Subject: Hand crimping tool for 1 inch PEX copper rings

We supply plumbers who fit PEX water pipe in houses. They need a two-handed manual crimping tool that shrinks a copper ring over the pipe and its fitting in one closing, with no power supply. We expect to sell 3,000 a year.

The joint follows ASTM F1807. The loose ring is 31.5 mm outside and 9 mm wide, and must go into the open tool. Crimped, it must measure 29.85 to 30.23 mm, whoever squeezes. Allow 10 kN across the ring. That should take no more than 300 N on each handle.

The shut tool has to fit a van drawer 650 mm long and 250 mm wide, and it must stay shut there by itself. Keep it under 3.2 kg, as it is often used at arm's length.

Tools wear, and crimps then come out too large. The plumber must be able to bring the tool back into gauge on site with ordinary hand tools, in steps small enough not to jump across the gauge band. No loose part should drop out while he does it.

It will live on damp, dusty sites, with a little oil as its only care.

This is a middle-priced tool for tradesmen. We have a general hand-tool works, with machining, press work, welding, heat treatment and painting. Regular suppliers do forging, casting, sintering, plastics, plating and standard parts.

The designer's answer:

**What the ring asks of two hands**

The ring needs 10 kN and each hand may give 300 N, so the tool must multiply force by at least 33, and by more once friction is counted. The gauge band is only 0.38 mm wide. Hand strength must therefore not set the size, and neither may the spring of the tool.

**Getting the force inside 650 mm**

Plain pliers with the die 46 mm from the pivot would need handles of 10,000 × 46 / 300 = 1,530 mm. A screw press is short, but takes many turns where the brief asks for one closing.

I choose a compound lever. Two jaws rock on their own pins, and a toggle between their tails drives them. Each handle is one link of the toggle, 26 mm between pins, and the middle of the grip lies about 383 mm below. With each link 10° from straight, the toggle gives 383 / (26 × sin 10°) = 85 times the hand force. The jaw adds 51.5 / 46, which makes 95:1. So 10 kN needs 105 N without friction, and an estimated 145 N with it. The ratio climbs as the toggle straightens, when the copper is stiffest.

The knee passes the straight line by 1.5°. A lug on the left head then meets the right head, so the tool stays shut without a latch.

**Jaws that keep the die round**

One shared pivot would make the jaws lap, with half of the 11 mm thickness each, and their offset pull would twist the die. I use two 12 mm pins, 46.5 mm apart, tied by a strap on each face. Both pins then work in double shear.

Two separate pivots let one jaw run ahead of the other. An 8 mm roller, trapped in facing notches near the line of the pins, keeps the half bores in register.

Each jaw opens 15° until pads on the tails meet. The mouth is then 33.5 mm wide for the 31.5 mm ring. The pads sit at the tails, far from the pivots, so 300 N at the grips puts only 300 × 383 / (26 × sin 62.5°) = 5 kN on them.

**Letting the faces set the size**

The die is 30 mm across when the split faces touch. Under a 10 kN crimp I estimate that spring and play take up 1.2 mm at the toggle. A toggle of exact length would leave the die open by 1.2 × 46 / 51.5 = 1.07 mm, far outside the band. I therefore make the toggle 1.2 mm too long for the touching jaws. The last part of the stroke springs the tool, and the faces close on the ring.

The pieces are drawn unstrained, so in the shut position the jaws overlap by that 1.07 mm at the die.

With the faces bearing, the toggle carries an estimated 10.6 kN. Each jaw pin then sees up to 10.6 × (1 + 51.5 / 46) = 22.5 kN, or 100 MPa of shear on each of two planes.

**Taking up wear on site**

Oversize toggle pins would mean drilling out rivets. An eccentric knee pin would adjust the toggle directly, but it would take the full 10.6 kN in a joint that turns at every stroke.

Instead, the right head holds a rocking arm whose eye carries the knee pin. The arm turns on a 10 mm dowel, and an eccentric holds its other end. The cam takes 10.6 × 23.7 / 28.5 = 8.8 kN and stands still while the tool works. The dowel takes the sum, 19.4 kN, which is 124 MPa in double shear. It is solid.

The cam has 0.6 mm of throw and six settings 30° apart. Together they lengthen the toggle by about 0.95 mm. The largest step is 0.23 mm at the die, inside the 0.38 mm band. An M4 dog-point screw bears on one of twelve flats in a groove 2 mm deep. Left free, the screw would clear the groove after three turns, and the eccentric could drop out. A 2 mm stop pin therefore crosses the screw's hole, just beside the hex key, and stops the screw after 0.9 mm. Its point has then cleared the corners, which stand 0.2 mm above the flats, so in the open tool the eccentric can turn. A screw 0.3 mm short, whose chamfer slips 0.3 mm further past the pin, still keeps 2 − 0.9 − 0.3 − 0.3 = 0.5 mm of its point in the groove. Before release, a trial with a hex key must prove that the pin withstands a forced screw.

**Materials and processes at 3,000 a year**

Jaws and straps are drop-forged 42CrMo4. Both jaws are the same piece, and so are both straps, so each die makes 6,000 a year. Only working faces and holes are machined; the draft stays on the jaw's back.

The heads combine a fork, bosses and a tang for the handle. They are investment-cast in 42CrMo4, because milling those shapes from solid would waste most of the metal. Their slots suit a side-and-face cutter.

The arm is cut from 16MnCr5 plate and the eccentric turned from 16MnCr5 bar. They meet on a line: 0.418 × √(8,800 × 206,000 / (7.9 × 6.5)) gives about 2,500 MPa. Both are therefore case-hardened to 58 HRC and ground there.

Jaw pins are turned, hardened and ground. Toggle pins are cold-headed, with soft ends for riveting.

Handles are 22 × 1.5 mm S355 tube, flattened and swaged on the tangs. At the start of the round part, 300 N × 234.5 mm bends the tube to about 150 MPa. Grips are moulded TPE. Jaws, straps, heads, arm and eccentric are phosphated and oiled; tubes are painted.

**What is bought**

Circlips (DIN 471), the roller, the dowel and the stop pin (ISO 8734), two 8 × 12 mm grooved pins and the lock screw (ISO 4028) are standard.

**Putting it together**

1. Put both jaw pins through the rear strap and clip them. Add the jaws, roller, front strap and its clips.
2. Fit the right head with its tube and cross pin, then the arm, eccentric, lock screw and stop pin. The eccentric lines the arm up for the dowel, which is pressed in last.
3. Slide the right head over its jaw tail and rivet its toggle pin.
4. Fit the left head with its tube and cross pin, slide it over the other tail and the arm's eye, and rivet two pins.
5. Push on the grips, oil the pivots and gauge trial crimps.

**Check against the brief**

- Ring enters: met, 33.5 mm mouth for 31.5 mm. The 11 mm thick jaws cover the 9 mm ring.
- Crimped size, whoever squeezes: to be tested. I expect about 30.05 mm.
- One closing, no power: met.
- Hand force up to 300 N: to be tested; estimated 145 N at 10° from straight.
- Drawer 650 × 250 mm: met, 566 × 203 mm.
- Stays shut: met, 1.5° past straight on the first setting and an estimated 0.9° on the last.
- Mass under 3.2 kg: met, 2.8 kg.
- Wear adjustment: met for pins and holes, with a hex key and a screwdriver: six settings, largest step 0.23 mm at the die. Not met for the die's bore, whose wear no setting takes up once the faces touch: it needs die halves that can be changed on site, which aren't in the model yet. How many crimps it takes until rings grow from 30.05 to 30.23 mm must be found before release.
- No loose part while adjusting: met by the sizes, as the stop pin keeps 0.5 mm of the lock screw's point in the groove; the trial with a hex key is still to be done.
- Damp and dust: to be tested.
- Middle price: not costed; the forgings, castings and machining must be priced at 3,000 a year.

Four weak spots stay open:

- Under full load the lower lip of the die may stand open by an estimated 0.08 mm. If trial crimps leave the band there, the jaws must be stiffer.
- Fully open, the handle ends are about 870 mm apart, which is awkward between joists. I have yet to ask you whether that will do; shorter handles would need more hand force.
- The last wear setting on an unworn tool would roughly double the loads and yield the rims of the jaws' tail holes. The dial must move only when the gauge asks for it, and the tails need stronger eyes, which aren't in the model yet.
- Something hard in the die does the same: 300 N at 10° from straight puts 300 × 85 = 25.5 kN on the toggle, and more as it straightens. Either the loaded pieces must be sized for that, or a device must limit the force.

design.py (build123d, millimetres) builds the pieces and their assembly, and ends with product, the parts list, where each made piece names the folder of its shop programs. Its other words: bodies: what moves as one, the first standing still; joins: how the copies of a body hold; joints: a tree, each at 0 in the pose drawn; after: joints that move first; holds_by: the pair that keeps a setting, or hand, or load; stops: copies that meet at the end of a range; loops: pins that close a linkage; order: each copy with the way it comes from, and how far; show: about six seconds of the product at work; stands: false if it is held, hung or bolted down; set: formed after fitting; along: threaded on before the wire is fixed; yearly: how many are made in a year; spec: the ratings, loads, sizes and flows of such a product; turn: leaves its place by turning.

FILE: design.py
"""Compound-lever crimper for 1 inch PEX copper rings.

Flat pieces lie in XY, with Y toward the die and Z toward the front.
"""
import math

from build123d import *


# Fits
PLAY = 0.03  # off a ground pin in its ground hole
ADJUSTER_PLAY = 0.05  # leaves room for the phosphate, and for the m6 of a dowel
SIDE_PLAY = 0.2  # across a milled fork, and between the straps
LEAD_IN = 0.5  # at the mouths of the toggle's holes

# Jaw: from the split face, at the height of the jaw pins
DIE_D = 30  # ASTM F1807, 1 inch: the crimped ring measures 29.85 to 30.23
DIE_Y = 46
DIE_RELIEF = 0.6  # room for the ring's flash at the split
JAW_T = 11
TAIL_T = 8
PIVOT_X, PIVOT_D = 23.25, 12
TAIL_X, TAIL_Y = 26, -51.5  # as the straight toggle holds it
# The toggle is longer than the tails of the touching jaws are apart. That takes up the pins' play and the tool's spring at
# the full crimp force, so the split faces meet on the ring and the die alone sets its size
PRELOAD = 1.2
TAIL = (TAIL_X - PRELOAD / 2, TAIL_Y)
EYE_R = 10
STEP_Y = -20.5
STEP_R = 1  # in the root of the step, where the tail bends
NOSE = (14.5, 73)
BACK_R, BACK_FOOT = 80, (46, -16)
NECK = (32.5, -35)
THROAT = (13.3, -12.5)
WAIST_X = 16
FORGE_DRAFT, FORGE_STOCK = 5, 1.5  # the stock lies on the split face, in the die and on the pad
JAW_OPEN = 15  # degrees a jaw, until the pads on the two tails meet
OPEN_X = (Pos(PIVOT_X, 0) * Rot(0, 0, -JAW_OPEN) * Pos(TAIL[0] - PIVOT_X, TAIL_Y)).position.X  # of the tail pin
PAD = Pos(TAIL) * Rot(0, 0, JAW_OPEN)
PAD_FACE, PAD_ROOT = 2.5, (-4, 9)  # half the pad's face, and its root from the tail pin
HEEL, HEEL_Y = JAW_OPEN + 1, -2.8  # degrees of relief under the roller, and where it starts
ROLLER_D, ROLLER_L = 8, 10  # it keeps the halves of the die in register
NOTCH, NOTCH_D = (0.04, -1.5), ROLLER_D + 0.04  # near the line of the jaw pins, so the shut jaws close round it

# Strap, jaw pin and circlip
STRAP_L, STRAP_W = 76, 33
STRAP_T = 6
SCALLOP_R, SCALLOP_DEPTH = 42, 3.5
SPOT_D, SPOT_DEPTH = 23.5, 1
DRAFT, STRAP_EDGE_R = 7, 2
STRAP_Z = (JAW_T + SIDE_PLAY) / 2
CLIP_Z = STRAP_Z + STRAP_T - SPOT_DEPTH
GROOVE_D, GROOVE_W, CLIP_T = 11.5, 1.1, 1  # DIN 471, 12 x 1
JAW_PIN_L, JAW_PIN_CHAMFER = 27.5, 0.8  # a circlip at each end

# Heads and arm: from the middle between the tail pins
HEAD_T, BOSS_T, LUG_T = 22, 26, 16
EDGE_R = 1.5
FORK_W = TAIL_T + SIDE_PLAY
KNEE = (0, 0.7)  # 1.5 degrees past dead centre
SADDLE_Y = 4
TOGGLE_D = 10
RIVET_D, RIVET_H, RIVET_EDGE_R = 12.5, 1.8, 0.8
STAR_RAYS, STAR_R, STAR_RAY, STAR_DEPTH = 8, 3.2, (3.6, 0.7), 0.25
SPLAY = 10  # degrees of each handle from the centre line
SHOULDER = (27, -88)
LEFT_TOP = [(-35.3, 0), (8.5, -3.5)]
LEFT_FLANK = (-3.5, -22)
LEFT_SHOULDER = (-16.5, 15.5)  # its corners, from the handle's axis
RIGHT_TOP = [(15, 6), (33.5, 6)]
RIGHT_FLANKS = [(5.3, -19), (42.5, -12)]
RIGHT_SHOULDER = (-17.5, 15.5)
RIGHT_BOSS = [(14, 5), (33, 12), (38.5, -2), (29, -11), (15, -7.5)]
LUG_TOP, LUG_FOOT = -62.5, -81.5
LUG_ROOT = [(-13, -89), (-6, -84), (-4, -60.5), (-10, -46)]
LEFT_FLOOR = [(-45, -10), (15, -27)]  # of the fork
RIGHT_FLOOR = (36.5, -13)  # where the floors of fork and arm pocket meet
POCKET_R, POCKET_Y = 40, -49  # the pocket runs out in the cutter's arc

# Adjuster
ADJUSTER = (22, -51.5)
ADJUSTER_D, TIP_D = 25, 9.5
FULCRUM = (ADJUSTER[0], -23)  # the arm rocks on it and so lengthens the toggle
FULCRUM_D, FULCRUM_L, FULCRUM_LEAD = 10, 20, 2  # solid, as it carries nearly twice the toggle's force; a flat vents its seat
FULCRUM_SEAT, FULCRUM_DRILL = 9.99, 9.8  # N7 for the dowel's m6
FULCRUM_SUNK, SEAT_DEPTH, FULCRUM_DEPTH = 0.5, 19.2, 20.8  # the wheel runs out where the dowel's lead lies
JOURNAL_D, CAM_D, THROW = 16, 13, 0.6
CAM_SLOT_W, CAM_SLOT_L = CAM_D + SIDE_PLAY, 2
CAM_FOOT, CAM_TOP = -4.3, 3.9  # clear of the arm and of the front wall
TIP_ROOT_R = 0.6  # the tip carries half the cam's force; the lead-in of its hole clears the radius
DIAL_D, DIAL_T, DIAL_SLOT_W, DIAL_SLOT_L, DIAL_SLOT_DEPTH = 19, RIVET_H, 2, 10, 1.5
TICK_W, TICK_L, TICK_DEPTH = 1, 2.5, 0.3
LOCK_Z, LOCK_D, LOCK_PITCH, LOCK_L, DOG_D, DOG_L = -7.5, 4, 0.7, 8, 2.5, 2  # ISO 4028
FLATS, FLATS_AF, FLATS_W = 12, 12, 3  # sunk in the journal: the lock screw holds one, and keeps the eccentric in
STOP_D, STOP_L, STOP_SUNK = 2, 6, 0.3  # ISO 8734: it keeps the lock screw's point among the flats
STOP_SEAT, STOP_DEPTH = 1.99, 6.5  # N7 for the dowel's m6
STOP_OFF = (1.8, 2.35)  # from the end and the axis of the lock screw, clear of the hex key
STOP = (ADJUSTER[0] + FLATS_AF / 2 + LOCK_L + STOP_OFF[0], ADJUSTER[1] + STOP_OFF[1])
SETTINGS, SETTING_STEP = FLATS // 2, 360 / FLATS
SETTING = SETTING_STEP * (SETTINGS - 1) / 2  # the first, for a new tool; the other five add 0.95 to the toggle for wear
CAM = Pos(ADJUSTER) * Rot(0, 0, SETTING) * Pos(0, THROW)
CAM_SLOT = (CAM.position.X - SIDE_PLAY / 2, ADJUSTER[1])  # the cam bears on its outer flank
INDEX = (ADJUSTER[0], ADJUSTER[1] + (DIAL_D + TICK_L) / 2)  # the dial's ticks are read against it
CENTRE_D, END_CHAMFER = 2.5, 0.4
ARM_CORNERS = [(-6.5, 0), (14.5, -66), (34, -66), (34, -11.2), (12.3, -11.2), (12.3, 0)]

# Handle: down its axis from the head's shoulder
TUBE_D, TUBE_WALL = 22, 1.5
FLAT_W, FLAT_T, FLAT_L, BLEND_L = 28, 11.5, 53, 12
TUBE_AT = 1
CROSS_PIN_AT, CROSS_PIN_D = 47, 8  # a grooved pin, flush with the flats, locks the tube on its tang
CROSS_PIN_L, CROSS_PIN_CHAMFER, CROSS_PIN_RIDGE = 12, 0.6, 0.04  # DIN 1473, with its ridges as pressed in
TANG_L, TANG_TIGHT = 55, 0.06
GRIP_AT, GRIP_L, GRIP_D = 242, 115, 27
GRIP_END, GRIP_SQUEEZE = 3, 1
RIBS, RIB_FIRST, RIB_PITCH = 4, 33, 24.5
RIB_OFFSET, RIB_CREST, RIB_VALLEY = 4.2, 17.4, 14.1
TUBE_END = GRIP_AT + GRIP_L - GRIP_END
DOWN = Rot(-90, 0, 0)  # lays a handle's -Z along -Y
FLIP = Rot(0, 180, 0)
CROSS_PIN = Pos(0, 0, -CROSS_PIN_AT) * Rot(90, 0, 0)


def handle_place(side):
    """The shoulder of the left (-1) or right (1) head; the handle runs down its -Y."""
    return Pos(side * SHOULDER[0], SHOULDER[1]) * Rot(0, 0, side * SPLAY)


def shoulder(side, corners):
    return [(handle_place(side) * Pos(x, 0)).position for x in corners]


def stop_point(y):
    """On the inner edge of the right head, where the lug lands."""
    a, b = Vector(RIGHT_FLANKS[0]), shoulder(1, RIGHT_SHOULDER)[0]
    return a + (b - a) * ((y - a.Y) / (b.Y - a.Y))


def round_corners(sketch, *corners):
    """Fillets the corner nearest to each (point, radius)."""
    for point, radius in corners:
        fillet(sketch.vertices().sort_by_distance(Vector(point))[0], radius)


def rounded_polygon(points, radii):
    with BuildSketch() as shape:
        with BuildLine():
            FilletPolyline(*points, radius=radii, close=True)
        make_face()
    return shape.sketch


def pin_hole(d, depth=None):
    CounterSinkHole(d / 2, d / 2 + LEAD_IN, depth, counter_sink_angle=90)


def cast_slab(outline, thickness):
    """A cast plate about Z = 0, with both rims rounded."""
    with BuildPart() as slab:
        extrude(outline, amount=thickness / 2, both=True)
        rims = slab.edges().group_by(Axis.Z)
        fillet(rims[0] + rims[-1], EDGE_R)
    return slab.part


def jaw_outline():
    """The right jaw as forged, at the parting."""
    pad = -OPEN_X - FORGE_STOCK
    with BuildSketch() as outline:
        with BuildLine():
            Polyline(NOSE, (-FORGE_STOCK, NOSE[1]), (-FORGE_STOCK, THROAT[1]), THROAT, (WAIST_X, TAIL_Y), (NECK[0], TAIL_Y), NECK, BACK_FOOT)
            RadiusArc(NOSE, BACK_FOOT, BACK_R)
        make_face()
        with Locations((0, DIE_Y)):
            Circle(DIE_D / 2 - FORGE_STOCK, mode=Mode.SUBTRACT)
        with Locations(TAIL):
            Circle(EYE_R)
        with Locations(PAD):
            Polygon((pad, PAD_FACE), (pad, -PAD_FACE), (PAD_ROOT[0], -PAD_ROOT[1]), PAD_ROOT, align=None)
        fillet(outline.vertices().group_by(Axis.X)[0], 2.2)
        round_corners(outline, (NOSE, 6), (BACK_FOOT, 25), (THROAT, 7), ((NECK[0], TAIL_Y + 8), 6), (NECK, 10))
        for x, y, radius in (1 - EYE_R, PAD_ROOT[1] - 3, 6), (PAD_ROOT[0], -PAD_ROOT[1], 6), (pad, PAD_FACE, 2.2), (pad, -PAD_FACE, 2.2):
            round_corners(outline, ((PAD * Pos(x, y)).position, radius))
    return outline.sketch


def jaw_forging(thickness):
    with BuildPart() as forging:
        extrude(jaw_outline(), amount=thickness / 2)
        draft(forging.faces().filter_by(Plane.XY, reverse=True), Plane.XY, FORGE_DRAFT)
        mirror(about=Plane.XY)
    return forging.part


def split_line(stock=0):
    """Split face, die and heel, from above the nose downward; stock is what grinding takes off."""
    radius, peak, past = DIE_D / 2 - stock, DIE_D / 2 + DIE_RELIEF, 2
    rise = radius**2 / peak
    run = math.sqrt(radius**2 - rise**2)
    heel = (HEEL_Y + past - THROAT[1]) * math.tan(math.radians(HEEL))
    with BuildLine() as line:
        Polyline((-stock, NOSE[1] + past), (-stock, DIE_Y + peak), (run, DIE_Y + rise))
        RadiusArc((run, DIE_Y + rise), (run, DIE_Y - rise), radius)
        Polyline((run, DIE_Y - rise), (-stock, DIE_Y - peak), (-stock, 0), (0, HEEL_Y), (heel, THROAT[1] - past))
    return line.wire()


def make_jaw():
    with BuildPart() as jaw:
        add(jaw_forging(JAW_T))
        with BuildSketch():  # only the split side and the pad are milled; the rest of the outline stays as forged
            with BuildLine():
                add(split_line())
                foot, *_, top = split_line().vertices().sort_by(Axis.Y)
                Polyline(foot, (-DIE_D, foot.Y), (-DIE_D, top.Y), top)
            make_face()
            with Locations(PAD * Pos(-OPEN_X, 0)):
                Rectangle(EYE_R, EYE_R, align=(Align.MAX, Align.CENTER))
        extrude(amount=JAW_T, both=True, mode=Mode.SUBTRACT)
        with BuildSketch(Plane.YZ):  # the tail is thinner on both faces
            with Locations([(STEP_Y, side * (TAIL_T + JAW_T) / 2) for side in (-1, 1)]):
                RectangleRounded(50, JAW_T, STEP_R, align=(Align.MAX, Align.CENTER))
        extrude(amount=50, mode=Mode.SUBTRACT)
        for at, d in ((PIVOT_X, 0), PIVOT_D), (NOTCH, NOTCH_D):
            with Locations(at):
                Hole(d / 2)
        with Locations(Pos(*TAIL, TAIL_T / 2), Pos(*TAIL, -TAIL_T / 2) * FLIP):
            pin_hole(TOGGLE_D)
    return jaw.part


def strap_outline():
    with BuildSketch() as outline:
        Circle(STRAP_L / 2)
        Rectangle(STRAP_L + 1, STRAP_W, mode=Mode.INTERSECT)
        fillet(outline.vertices().filter_by(lambda v: abs(v.Y) > 1), 4)
        with Locations((0, STRAP_W / 2 - SCALLOP_DEPTH + SCALLOP_R)):
            Circle(SCALLOP_R, mode=Mode.SUBTRACT)
        round_corners(outline, *[((side * STRAP_L / 5, STRAP_W / 2), 20) for side in (-1, 1)])
    return outline.sketch


def strap_body():
    with BuildPart() as body:
        extrude(strap_outline(), amount=STRAP_T, taper=DRAFT)
        fillet(body.edges().group_by(Axis.Z)[-1], STRAP_EDGE_R)
    return body.part


def make_strap():
    with BuildPart() as strap:
        add(strap_body())
        with Locations((-PIVOT_X, 0, STRAP_T), (PIVOT_X, 0, STRAP_T)):
            CounterBoreHole(PIVOT_D / 2, SPOT_D / 2, SPOT_DEPTH)
    return strap.part


def make_jaw_pin():
    with BuildPart() as pin:
        Cylinder((PIVOT_D - PLAY) / 2, JAW_PIN_L)
        chamfer(pin.edges().filter_by(GeomType.CIRCLE), JAW_PIN_CHAMFER)
        with BuildSketch(Plane.XY.offset(CLIP_Z), Plane.XY.offset(-CLIP_Z - GROOVE_W)):
            Circle(PIVOT_D)
            Circle(GROOVE_D / 2, mode=Mode.SUBTRACT)
        extrude(amount=GROOVE_W, mode=Mode.SUBTRACT)
    return pin.part


def cross_hole():
    with BuildPart() as hole:
        with Locations(CROSS_PIN):
            Cylinder(CROSS_PIN_D / 2, TUBE_D + 1)
    return hole.part


def head_body(side, outline):
    """A head's slab with the flat tang on which the tube is swaged and pinned."""
    with BuildPart() as tang:
        with BuildSketch():
            SlotOverall(FLAT_W - 2 * TUBE_WALL + TANG_TIGHT, FLAT_T - 2 * TUBE_WALL + TANG_TIGHT)
        extrude(amount=-TANG_L)
        fillet(tang.edges().group_by(Axis.Z)[0], 2)
    with BuildPart() as body:
        add(cast_slab(outline, HEAD_T))
        add(handle_place(side) * DOWN * tang.part)
        root = body.faces().filter_by(Plane(handle_place(side) * DOWN)).sort_by(SortBy.AREA)[-1]
        fillet(root.inner_wires()[0].edges(), 0.8)
    return body.part


def left_casting():
    with BuildSketch() as boss:
        with Locations((-TAIL_X, 0), KNEE):
            Circle(EYE_R)
        Polygon((-TAIL_X, -EYE_R), (KNEE[0], KNEE[1] - EYE_R), (KNEE[0], SADDLE_Y), (-TAIL_X, SADDLE_Y), align=None)
        round_corners(boss, ((EYE_R - TAIL_X, SADDLE_Y), 4), ((-EYE_R, SADDLE_Y), 4))
    body = rounded_polygon([*LEFT_TOP, LEFT_FLANK, *shoulder(-1, LEFT_SHOULDER)[::-1]], [2, 2, 60, 2, 2])
    lug = rounded_polygon([*LUG_ROOT[:2], stop_point(LUG_FOOT), stop_point(LUG_TOP), *LUG_ROOT[2:]], [2, 10, 6, 5, 9, 2])
    with BuildPart() as casting:
        add(head_body(-1, body))
        add(cast_slab(lug, LUG_T))
        fillet(casting.edges(Select.NEW), 1)
        add(cast_slab(boss.sketch, BOSS_T))
    return casting.part


def make_left_head():
    with BuildPart() as head:
        add(left_casting())
        add(handle_place(-1) * DOWN * cross_hole(), mode=Mode.SUBTRACT)
        with BuildSketch():
            Polygon(*LEFT_FLOOR, (LEFT_FLOOR[1][0], 20), (LEFT_FLOOR[0][0], 20), align=None)
        extrude(amount=FORK_W / 2, both=True, mode=Mode.SUBTRACT)
        with Locations([Pos(*at, -BOSS_T / 2) * FLIP for at in ((-TAIL_X, 0), KNEE)]):
            pin_hole(TOGGLE_D)
    return head.part


def right_casting():
    corners = [RIGHT_TOP[0], RIGHT_FLANKS[0], *shoulder(1, RIGHT_SHOULDER), RIGHT_FLANKS[1], RIGHT_TOP[1]]
    with BuildSketch() as disc:
        with Locations(ADJUSTER):
            Circle(ADJUSTER_D / 2)
    with BuildPart() as casting:
        add(head_body(1, rounded_polygon(corners, [2, 60, 2, 2, 35, 2])))
        add(cast_slab(rounded_polygon(RIGHT_BOSS, [8, 7, 9, 9, 9]), BOSS_T))
        add(cast_slab(disc.sketch, BOSS_T))
        with BuildSketch(Plane.XY.offset(-BOSS_T / 2)):
            with Locations(INDEX):
                SlotCenterToCenter(TICK_L, TICK_W, rotation=90)
        extrude(amount=TICK_DEPTH, mode=Mode.SUBTRACT)
    return casting.part


def make_right_head():
    with BuildPart() as head:
        add(right_casting())
        add(handle_place(1) * DOWN * cross_hole(), mode=Mode.SUBTRACT)
        with BuildSketch():
            with Locations((0, RIGHT_FLOOR[1])):
                Rectangle(100, 30, align=(Align.CENTER, Align.MIN))
            with Locations((RIGHT_FLOOR[0] - POCKET_R, 0)):
                SlotCenterPoint((0, 0), (0, POCKET_Y), 2 * POCKET_R)
        extrude(amount=FORK_W / 2, both=True, mode=Mode.SUBTRACT)
        with Locations(Pos(*ADJUSTER, FORK_W / 2) * FLIP):
            pin_hole(TIP_D, BOSS_T / 2)
        for at, d, depth in ((TAIL_X, 0), TOGGLE_D, BOSS_T), (ADJUSTER, JOURNAL_D, BOSS_T / 2):
            with Locations(Pos(*at, -BOSS_T / 2) * FLIP):
                pin_hole(d, depth)
        with Locations(Pos(*FULCRUM, -HEAD_T / 2) * FLIP):
            CounterBoreHole(FULCRUM_DRILL / 2, FULCRUM_SEAT / 2, SEAT_DEPTH, FULCRUM_DEPTH)
        with Locations(Pos(*STOP, -HEAD_T / 2) * FLIP):
            Hole(STOP_SEAT / 2, STOP_DEPTH)
        with BuildSketch(Plane.YZ.offset(ADJUSTER[0])):  # tapped M4, from the outer edge
            with Locations((ADJUSTER[1], LOCK_Z)):
                Circle(LOCK_D / 2)
        extrude(amount=ADJUSTER_D, mode=Mode.SUBTRACT)
    return head.part


def arm_outline():
    with BuildSketch() as outline:
        Polygon(*ARM_CORNERS, align=None)
        with Locations(KNEE):
            Circle(EYE_R)
        round_corners(outline, *zip(ARM_CORNERS[1:], (10, 10, 5, 10, 1)), ((EYE_R, 0), 1), ((0, -EYE_R), 10))
    return outline.sketch


def cam_slot(stock=0):
    """Stock is what grinding takes off its outer flank."""
    with BuildSketch() as slot:
        with Locations((CAM_SLOT[0] - stock / 2, CAM_SLOT[1])):
            SlotCenterToCenter(CAM_SLOT_L, CAM_SLOT_W - stock, rotation=90)
    return slot.sketch


def make_arm():
    with BuildPart() as arm:
        extrude(arm_outline(), amount=TAIL_T / 2, both=True)
        for at, d in (KNEE, TOGGLE_D), (FULCRUM, FULCRUM_D + ADJUSTER_PLAY):
            with Locations(Pos(*at, -TAIL_T / 2) * FLIP):
                pin_hole(d)
        extrude(cam_slot(), amount=TAIL_T, both=True, mode=Mode.SUBTRACT)
    return arm.part


def make_toggle_pin():
    """As riveted: the front head carries the star of the riveting tool."""
    with BuildPart() as pin:
        Cylinder((TOGGLE_D - PLAY) / 2, BOSS_T)
        with Locations((0, 0, (BOSS_T + RIVET_H) / 2), (0, 0, -(BOSS_T + RIVET_H) / 2)):
            Cylinder(RIVET_D / 2, RIVET_H)
        rims = pin.edges().group_by(Axis.Z)
        fillet(rims[0] + rims[-1], RIVET_EDGE_R)
        with BuildSketch(Plane.XY.offset(BOSS_T / 2 + RIVET_H)):
            with PolarLocations(STAR_R, STAR_RAYS):
                SlotOverall(*STAR_RAY)
        extrude(amount=-STAR_DEPTH, mode=Mode.SUBTRACT)
    return pin.part


def dial_ticks():
    return PolarLocations((DIAL_D - TICK_L) / 2, SETTINGS, 90 - SETTING, SETTING_STEP * SETTINGS)


def lock_flats():
    with BuildSketch() as flats:
        RegularPolygon(FLATS_AF / 2, FLATS, major_radius=False)
    return flats.sketch


def make_eccentric():
    with BuildPart() as eccentric:
        for z0, z1, y, d in ((-BOSS_T / 2 - DIAL_T, -BOSS_T / 2, 0, DIAL_D), (-BOSS_T / 2, CAM_FOOT, 0, JOURNAL_D - ADJUSTER_PLAY),
                             (CAM_FOOT, CAM_TOP, THROW, CAM_D), (CAM_TOP, BOSS_T / 2, 0, TIP_D - ADJUSTER_PLAY)):
            with BuildSketch(Plane.XY.offset(z0)):
                with Locations((0, y)):
                    Circle(d / 2)
            extrude(amount=z1 - z0)
        ends = eccentric.edges().group_by(Axis.Z)
        chamfer(ends[0] + ends[-1], END_CHAMFER)
        fillet(eccentric.edges().filter_by_position(Axis.Z, -BOSS_T / 2, -BOSS_T / 2).sort_by(SortBy.LENGTH)[0], LEAD_IN)
        fillet(eccentric.edges().filter_by_position(Axis.Z, CAM_TOP, CAM_TOP).sort_by(SortBy.LENGTH)[0], TIP_ROOT_R)
        with Locations((0, 0, BOSS_T / 2)):
            Cone(0, CENTRE_D / 2, CENTRE_D / 2, align=(Align.CENTER, Align.CENTER, Align.MAX), mode=Mode.SUBTRACT)
        with BuildSketch(Plane.XY.offset(LOCK_Z)):
            Circle(JOURNAL_D)
            add(lock_flats(), mode=Mode.SUBTRACT)
        extrude(amount=FLATS_W / 2, both=True, mode=Mode.SUBTRACT)
        back = Plane.XY.offset(-BOSS_T / 2 - DIAL_T)
        with BuildSketch(back):  # for a screwdriver
            SlotOverall(DIAL_SLOT_L, DIAL_SLOT_W)
        extrude(amount=DIAL_SLOT_DEPTH, mode=Mode.SUBTRACT)
        with BuildSketch(back):
            with dial_ticks():
                SlotCenterToCenter(TICK_L, TICK_W)
        extrude(amount=TICK_DEPTH, mode=Mode.SUBTRACT)
    return eccentric.part


def tube_body(inset):
    """The handle's outside, or its bore: flat, blending to round. It runs down -Z."""
    with BuildPart() as body:
        with BuildSketch(Plane.XY.offset(-TUBE_AT)):
            SlotOverall(FLAT_W - 2 * inset, FLAT_T - 2 * inset)
        extrude(amount=TUBE_AT - FLAT_L)
        for along, share in (0, 0), (0.3, 0.2), (0.7, 0.8):
            with BuildSketch(Plane.XY.offset(-FLAT_L - along * BLEND_L)):
                SlotOverall(FLAT_W + share * (TUBE_D - FLAT_W) - 2 * inset, FLAT_T + share * (TUBE_D - FLAT_T) - 2 * inset)
        with BuildSketch(Plane.XY.offset(-FLAT_L - BLEND_L)) as round_end:
            with BuildLine():
                for start, arc in (-85, 170), (85, 10), (95, 170), (265, 10):
                    CenterArc((0, 0), TUBE_D / 2 - inset, start, arc)
            make_face()
        loft()
        extrude(round_end.sketch, amount=TUBE_END - FLAT_L - BLEND_L, dir=(0, 0, -1))
    return body.part


def make_tube():
    with BuildPart() as tube:
        add(tube_body(0))
        add([tube_body(TUBE_WALL), cross_hole()], mode=Mode.SUBTRACT)
    return tube.part

def grip_body():
    """Its mouth lies at Z = 0, and the finger ribs face +X."""
    crest, valley = RIB_CREST - RIB_OFFSET, RIB_VALLEY - RIB_OFFSET
    wave = [(GRIP_D / 2 - RIB_OFFSET - 0.2, 0.6 * RIB_PITCH - RIB_FIRST)]
    for k in range(RIBS):
        wave += [(crest, -RIB_FIRST - k * RIB_PITCH), (valley, -RIB_FIRST - (k + 0.5) * RIB_PITCH)]
    with BuildPart() as ribs:
        with BuildSketch(Plane.XZ):
            with BuildLine():
                Spline(*wave[:-1], tangents=[(0, -1)] * (len(wave) - 1))
                foot = TangentArc(wave[-2], (crest - 6, 0.5 - GRIP_L), tangent=(0, -1))
                Polyline(foot @ 1, (0, 0.5 - GRIP_L), (0, wave[0][1]), wave[0])
            make_face()
        revolve(axis=Axis.Z)
    with BuildPart() as body:
        Cylinder(GRIP_D / 2, GRIP_L, align=(Align.CENTER, Align.CENTER, Align.MAX))
        fillet(body.edges().sort_by(Axis.Z)[0], 5)
        fillet(body.edges().sort_by(Axis.Z)[-1], 1)
        add(Pos(RIB_OFFSET, 0) * ribs.part)
    return body.part


def grip_bore():
    with BuildPart() as bore:
        Cylinder((TUBE_D - GRIP_SQUEEZE) / 2, GRIP_L - GRIP_END, align=(Align.CENTER, Align.CENTER, Align.MAX))
    return bore.part

def make_grip():
    with BuildPart() as grip:
        add(grip_body())
        add(grip_bore(), mode=Mode.SUBTRACT)
    return grip.part


def make_circlip():
    """DIN 471, 12 x 1, as it sits in its groove, with the gap toward -Y."""
    inner, lug, width, hole, lug_w, gap = GROOVE_D / 2, 3.3, 1.8, 1.7, 3.4, 3.3
    across = (gap + lug_w) / 2
    down = math.sqrt((inner + lug - hole) ** 2 - across**2)
    with BuildPart() as ring:
        with BuildSketch() as flat:
            with Locations((0, 0.2 * width)):
                Circle(inner + 0.8 * width)
            with Locations((-across, -0.6 * inner), (across, -0.6 * inner)):
                Rectangle(lug_w, inner + lug, align=(Align.CENTER, Align.MAX))
            Circle(inner + lug, mode=Mode.INTERSECT)
            Circle(inner, mode=Mode.SUBTRACT)
            Rectangle(gap, inner + 2 * lug, align=(Align.CENTER, Align.MAX), mode=Mode.SUBTRACT)
            fillet(flat.vertices(), 0.15 * width)
            with Locations((-across, -down), (across, -down)):
                Circle(hole / 2, mode=Mode.SUBTRACT)
        extrude(amount=CLIP_T)
    return ring.part


def make_roller():
    with BuildPart() as roller:
        Cylinder(ROLLER_D / 2, ROLLER_L)
        fillet(roller.edges().filter_by(GeomType.CIRCLE), 0.4)
    return roller.part


def make_fulcrum_pin():
    """ISO 8734 with an air flat; the end that is pressed on lies on Z = 0."""
    upward = (Align.CENTER, Align.CENTER, Align.MIN)
    with BuildPart() as pin:
        Cylinder(FULCRUM_D / 2, FULCRUM_L - FULCRUM_LEAD, align=upward)
        chamfer(pin.edges().sort_by(Axis.Z)[0], 0.5)
        with Locations((0, 0, FULCRUM_L - FULCRUM_LEAD)):
            Cone(FULCRUM_D / 2, FULCRUM_D / 2 - FULCRUM_LEAD * math.tan(math.radians(15)), FULCRUM_LEAD, align=upward)
        with Locations((0, FULCRUM_D - 0.15)):  # the air flat
            Box(FULCRUM_D, FULCRUM_D, FULCRUM_L, align=upward, mode=Mode.SUBTRACT)
    return pin.part


def make_cross_pin():
    """DIN 1473: three grooves, each with a ridge on both sides."""
    with BuildPart() as pin:
        Cylinder(CROSS_PIN_D / 2, CROSS_PIN_L)
        chamfer(pin.edges().filter_by(GeomType.CIRCLE), CROSS_PIN_CHAMFER)
        with BuildSketch():
            for side in (-10, 10):
                with PolarLocations(CROSS_PIN_D / 2 + CROSS_PIN_RIDGE - 0.3, 3, side):
                    Circle(0.3)
        extrude(amount=CROSS_PIN_L / 2 - CROSS_PIN_CHAMFER, both=True)
        with PolarLocations(CROSS_PIN_D / 2, 3):
            Box(0.6, 0.6, CROSS_PIN_L, rotation=(0, 0, 45), mode=Mode.SUBTRACT)
    return pin.part


def make_stop_pin():
    """ISO 8734; the end that is pressed on lies on Z = 0."""
    with BuildPart() as pin:
        Cylinder(STOP_D / 2, STOP_L, align=(Align.CENTER, Align.CENTER, Align.MIN))
        chamfer(pin.edges().filter_by(GeomType.CIRCLE), 0.3)
    return pin.part


def make_lock_screw():
    """ISO 4028 M4, with its dog point on Z = 0."""
    with BuildPart() as screw:
        with BuildSketch(Plane.XZ):
            Polygon((0, 0), (DOG_D / 2, 0), (DOG_D / 2, DOG_L), (LOCK_D / 2, DOG_L + (LOCK_D - DOG_D) / 2), (LOCK_D / 2, LOCK_L), (0, LOCK_L), align=None)
        revolve(axis=Axis.Z)
        with BuildSketch(Plane.XY.offset(LOCK_L)):
            RegularPolygon(2 / 2, 6, major_radius=False)
        extrude(amount=-2.5, mode=Mode.SUBTRACT)
    return screw.part


# The tool stands on its grips. The shut toggle springs jaws, straps and arm; they are drawn unstrained, as made, so the jaws
# are turned into each other by the preload, and the die looks 1.1 narrower than the 30 at which their faces meet
HEIGHT = 492.6
PRELOAD_TURN = math.degrees(PRELOAD / 2 / -TAIL_Y)
SHUT = Pos(PIVOT_X, 0) * Rot(0, 0, PRELOAD_TURN) * Pos(-PIVOT_X, 0)
JAWS = Pos(0, 0, HEIGHT) * Rot(90, 0, 0)
ROLLER = JAWS * Pos((FLIP * SHUT * Pos(NOTCH)).position)
TOGGLE = JAWS * Pos(0, (SHUT * Pos(TAIL)).position.Y)
LOCK = TOGGLE * Pos(ADJUSTER) * Pos(FLATS_AF / 2, 0, LOCK_Z) * Rot(0, 90, 0)

if __name__ == "__main__":
    jaw, strap, jaw_pin, circlip = make_jaw(), make_strap(), make_jaw_pin(), make_circlip()
    toggle_pin, tube, cross_pin, grip = make_toggle_pin(), make_tube(), make_cross_pin(), make_grip()
    assembly = Compound(children=[
        JAWS * Pos(0, 0, STRAP_Z) * strap,  # Strap-1
        JAWS * FLIP * Pos(0, 0, STRAP_Z) * strap,  # Strap-2
        JAWS * FLIP * SHUT * jaw,  # Jaw-1
        JAWS * SHUT * jaw,  # Jaw-2
        *[JAWS * Pos(x, 0) * jaw_pin for x in (-PIVOT_X, PIVOT_X)],  # Jaw pin
        *[JAWS * Pos(x, 0, z) * Rot(0, 0, turn) * circlip
          for z in (CLIP_Z, -CLIP_Z - CLIP_T) for x, turn in ((-PIVOT_X, 180), (PIVOT_X, -95))],  # Circlip
        ROLLER * make_roller(),  # Roller-1
        TOGGLE * make_left_head(),  # Left head-1
        TOGGLE * make_right_head(),  # Right head-1
        TOGGLE * make_arm(),  # Adjusting arm-1
        *[TOGGLE * Pos(at) * toggle_pin for at in ((-TAIL_X, 0), KNEE, (TAIL_X, 0))],  # Toggle pin
        TOGGLE * Pos(*FULCRUM, FULCRUM_SUNK - HEAD_T / 2) * make_fulcrum_pin(),  # Fulcrum pin-1
        TOGGLE * Pos(ADJUSTER) * Rot(0, 0, SETTING) * make_eccentric(),  # Eccentric-1
        LOCK * make_lock_screw(),  # Lock screw-1
        TOGGLE * Pos(*STOP, STOP_SUNK - HEAD_T / 2) * make_stop_pin(),  # Stop pin-1
        *[TOGGLE * handle_place(side) * DOWN * tube for side in (-1, 1)],  # Handle tube
        *[TOGGLE * handle_place(side) * DOWN * CROSS_PIN * cross_pin for side in (-1, 1)],  # Cross pin
        *[TOGGLE * handle_place(side) * DOWN * Pos(0, 0, -GRIP_AT) * Rot(0, 0, 90 + 90 * side) * grip for side in (-1, 1)],  # Grip
    ])


def at(place, x, y):
    return list((place * Pos(x, y)).position)


# Degrees that a handle turns on its jaw, from shut to open
SWING = round(PRELOAD_TURN + JAW_OPEN + math.degrees(math.acos(OPEN_X / math.hypot(TAIL_X, KNEE[1])) + math.atan2(KNEE[1], TAIL_X)), 1)
FRONT, REAR, RIGHT = [0, -1, 0], [0, 1, 0], [1, 0, 0]
DOWN_LEFT, DOWN_RIGHT = ([side * math.sin(math.radians(SPLAY)), 0, -math.cos(math.radians(SPLAY))] for side in (-1, 1))
# Degrees that the lock screw backs off, until its end meets the stop pin
LOCK_OUT = round(360 / LOCK_PITCH * (STOP_OFF[0] - math.sqrt((STOP_D / 2) ** 2 - (STOP_OFF[1] - LOCK_D / 2) ** 2)), 1)
HAND_FORCE, CRIMP_FORCE = 300, 10000
LIGHT, DARK = "light grey phosphated steel", "#707275 phosphated steel"

product = {
    "name": "PEX ring crimper, 1 inch",
    "yearly": 3000,
    "pieces": {
        "Jaw": {"folder": "jaw", "material": "alloy steel 42CrMo4", "finish": LIGHT},
        "Strap": {"folder": "strap", "material": "alloy steel 42CrMo4", "finish": LIGHT},
        "Jaw pin": {"folder": "jaw_pin", "material": "case-hardening steel 16MnCr5", "finish": "ground steel"},
        "Left head": {"folder": "left_head", "material": "alloy steel 42CrMo4", "finish": DARK},
        "Right head": {"folder": "right_head", "material": "alloy steel 42CrMo4", "finish": DARK},
        "Adjusting arm": {"folder": "arm", "material": "case-hardening steel 16MnCr5", "finish": LIGHT},
        "Toggle pin": {"folder": "toggle_pin", "material": "case-hardening steel 16MnCr5", "finish": "steel", "set": True},
        "Eccentric": {"folder": "eccentric", "material": "case-hardening steel 16MnCr5", "finish": LIGHT},
        # The tube's end is flattened before it goes on the tang, and only swaged tight after
        "Handle tube": {"folder": "tube", "material": "structural steel S355", "finish": "black paint", "set": True},
        "Grip": {"folder": "grip", "material": "TPE", "finish": "#e8611c plastic"},
        "Circlip": {"bought": "shaft circlip DIN 471 12 x 1, groove 11.5 x 1.1", "material": "spring steel", "finish": "steel", "grams": 0.5},
        "Roller": {"bought": "cylindrical roller 8 x 10, DIN 5402", "material": "hardened steel, 60 HRC", "finish": "ground steel", "grams": 3.9},
        "Fulcrum pin": {"bought": "hardened dowel pin 10 m6 x 20 with air flat, steel, ISO 8734", "material": "hardened steel, 60 HRC",
                        "finish": "ground steel", "grams": 12.2},
        "Cross pin": {"bought": "grooved pin 8 x 12, steel, DIN 1473", "material": "steel", "finish": "black paint", "grams": 4.6},  # painted with the tube
        "Stop pin": {"bought": "hardened dowel pin 2 m6 x 6, steel, ISO 8734", "material": "hardened steel, 60 HRC", "finish": "ground steel", "grams": 0.1},
        "Lock screw": {"bought": "socket set screw with dog point M4 x 8, ISO 4028, 45H", "material": "steel", "finish": "blackened steel", "grams": 0.6,
                       "threads": [{"male": True, "d": LOCK_D, "pitch": LOCK_PITCH, "from": [0, 0, LOCK_L], "to": [0, 0, DOG_L]}]},
    },
    "bodies": {
        "straps": ["Strap-1", "Strap-2"],  # with the jaw pins and circlips, which are in fact free to turn
        "left jaw": ["Jaw-1", "Roller-1"],  # the roller in fact floats between the notches of both jaws
        "right jaw": ["Jaw-2"],
        "left handle": ["Left head-1", "Handle tube-1", "Cross pin-1", "Grip-1", "Toggle pin-1", "Toggle pin-2"],
        "right handle": ["Right head-1", "Handle tube-2", "Cross pin-2", "Grip-2", "Toggle pin-3", "Fulcrum pin-1", "Stop pin-1"],
        "arm": ["Adjusting arm-1"],
        "eccentric": ["Eccentric-1"],
        "lock screw": ["Lock screw-1"],
    },
    "joins": [
        ["Handle tube-1", "Left head-1", "crimp"], ["Handle tube-2", "Right head-1", "crimp"],
        ["Cross pin-1", "Left head-1", "press"], ["Cross pin-2", "Right head-1", "press"],
        ["Grip-1", "Handle tube-1", "press"], ["Grip-2", "Handle tube-2", "press"],
        ["Toggle pin-1", "Left head-1", "stake"], ["Toggle pin-2", "Left head-1", "stake"], ["Toggle pin-3", "Right head-1", "stake"],
        ["Fulcrum pin-1", "Right head-1", "press"], ["Stop pin-1", "Right head-1", "press"],
        *[[f"Circlip-{k + 1}", f"Jaw pin-{k % 2 + 1}", "snap"] for k in range(4)],
    ],
    "joints": [
        {"name": "left jaw", "type": "hinge", "on": "straps", "moves": "left jaw", "at": at(JAWS, -PIVOT_X, 0), "axis": FRONT},
        {"name": "right jaw", "type": "hinge", "on": "straps", "moves": "right jaw", "at": at(JAWS, PIVOT_X, 0), "axis": REAR},
        {"name": "handles", "type": "hinge", "on": "left jaw", "moves": "left handle", "at": at(TOGGLE, -TAIL_X, 0), "axis": REAR,
         "range": [0, SWING], "after": {"dial": 0}, "holds_by": "hand"},
        {"name": "right handle", "type": "hinge", "on": "right jaw", "moves": "right handle", "at": at(TOGGLE, TAIL_X, 0), "axis": FRONT},
        {"name": "arm", "type": "hinge", "on": "right handle", "moves": "arm", "at": at(TOGGLE, *FULCRUM), "axis": FRONT},
        {"name": "lock", "type": "screw", "on": "right handle", "moves": "lock screw", "at": at(LOCK, 0, 0), "axis": RIGHT,
         "pitch": LOCK_PITCH, "range": [0, LOCK_OUT]},
        {"name": "dial", "type": "hinge", "on": "right handle", "moves": "eccentric", "at": at(TOGGLE, *ADJUSTER), "axis": FRONT,
         "after": {"lock": 360, "handles": 40}, "holds_by": ["Lock screw-1", "Eccentric-1"]},
    ],
    "loops": [
        {"between": ["left handle", "arm"], "at": at(TOGGLE, *KNEE), "axis": FRONT},
        {"between": ["right jaw", "left jaw"], "type": "slot", "at": at(ROLLER, 0, 0), "axis": FRONT,
         "along": [1, 0, math.tan(math.radians(JAW_OPEN))]},
        {"between": ["arm", "eccentric"], "type": "slot", "at": list((TOGGLE * CAM).position), "axis": FRONT, "along": [0, 0, 1]},
    ],
    "stops": [
        {"joint": "handles", "at": 0, "between": ["Left head-1", "Right head-1"]},
        {"joint": "handles", "at": SWING, "between": ["Jaw-1", "Jaw-2"]},  # on the pads of their tails
        {"joint": "lock", "at": LOCK_OUT, "between": ["Lock screw-1", "Stop pin-1"]},
    ],
    "order": [
        {"put": ["Strap-2"]},
        {"put": ["Jaw pin-1", "Jaw pin-2"], "from": FRONT, "travel": 30},
        {"put": ["Circlip-3", "Circlip-4"], "from": REAR, "travel": 10},
        {"put": ["Jaw-1"], "from": FRONT, "travel": 30},
        {"put": ["Jaw-2"], "from": FRONT, "travel": 30, "turn": {"at": at(JAWS, PIVOT_X, 0), "axis": REAR, "angle": 5}},
        {"put": ["Roller-1"], "from": FRONT, "travel": 30},
        {"put": ["Strap-1"], "from": FRONT, "travel": 20},
        {"put": ["Circlip-1", "Circlip-2"], "from": FRONT, "travel": 10},
        {"group": "right handle", "steps": [
            {"put": ["Right head-1"]},
            {"put": ["Handle tube-2"], "from": DOWN_RIGHT, "travel": 65},
            {"put": ["Cross pin-2"], "from": REAR, "travel": 25},
            {"put": ["Adjusting arm-1"], "from": [-1, 0, 0], "travel": 45},
            {"put": ["Eccentric-1"], "from": REAR, "travel": 35},  # on its first tick; it lines the arm up for the dowel
            {"put": ["Lock screw-1"], "from": RIGHT, "travel": 20},
            {"put": ["Stop pin-1"], "from": REAR, "travel": 20},
            {"put": ["Fulcrum pin-1"], "from": REAR, "travel": 30}]},
        {"put": ["@right handle"], "from": [0, 0, -1], "travel": 40},
        {"put": ["Toggle pin-3"], "from": REAR, "travel": 40},
        {"group": "left handle", "steps": [
            {"put": ["Left head-1"]},
            {"put": ["Handle tube-1"], "from": DOWN_LEFT, "travel": 65},
            {"put": ["Cross pin-1"], "from": REAR, "travel": 25}]},
        {"put": ["@left handle"], "from": [-1, 0, -1], "travel": 50},
        {"put": ["Toggle pin-1", "Toggle pin-2"], "from": REAR, "travel": 40},
        {"put": ["Grip-1"], "from": DOWN_LEFT, "travel": 125},
        {"put": ["Grip-2"], "from": DOWN_RIGHT, "travel": 125},
    ],
    "show": [{"move": {"handles": to, "dial": 0}, "seconds": 2} for to in (SWING, 15, 0)],
    "stands": False,
    "spec": {
        "size": [203, 30, 566], "grams": 2800,
        "loads": [{"joint": "handles", "newtons": HAND_FORCE}],
        "work": [{"drive": "handles", "by": "arm", "out": "left jaw", "travel": JAW_OPEN, "newtons": CRIMP_FORCE * DIE_Y}],
    },
}
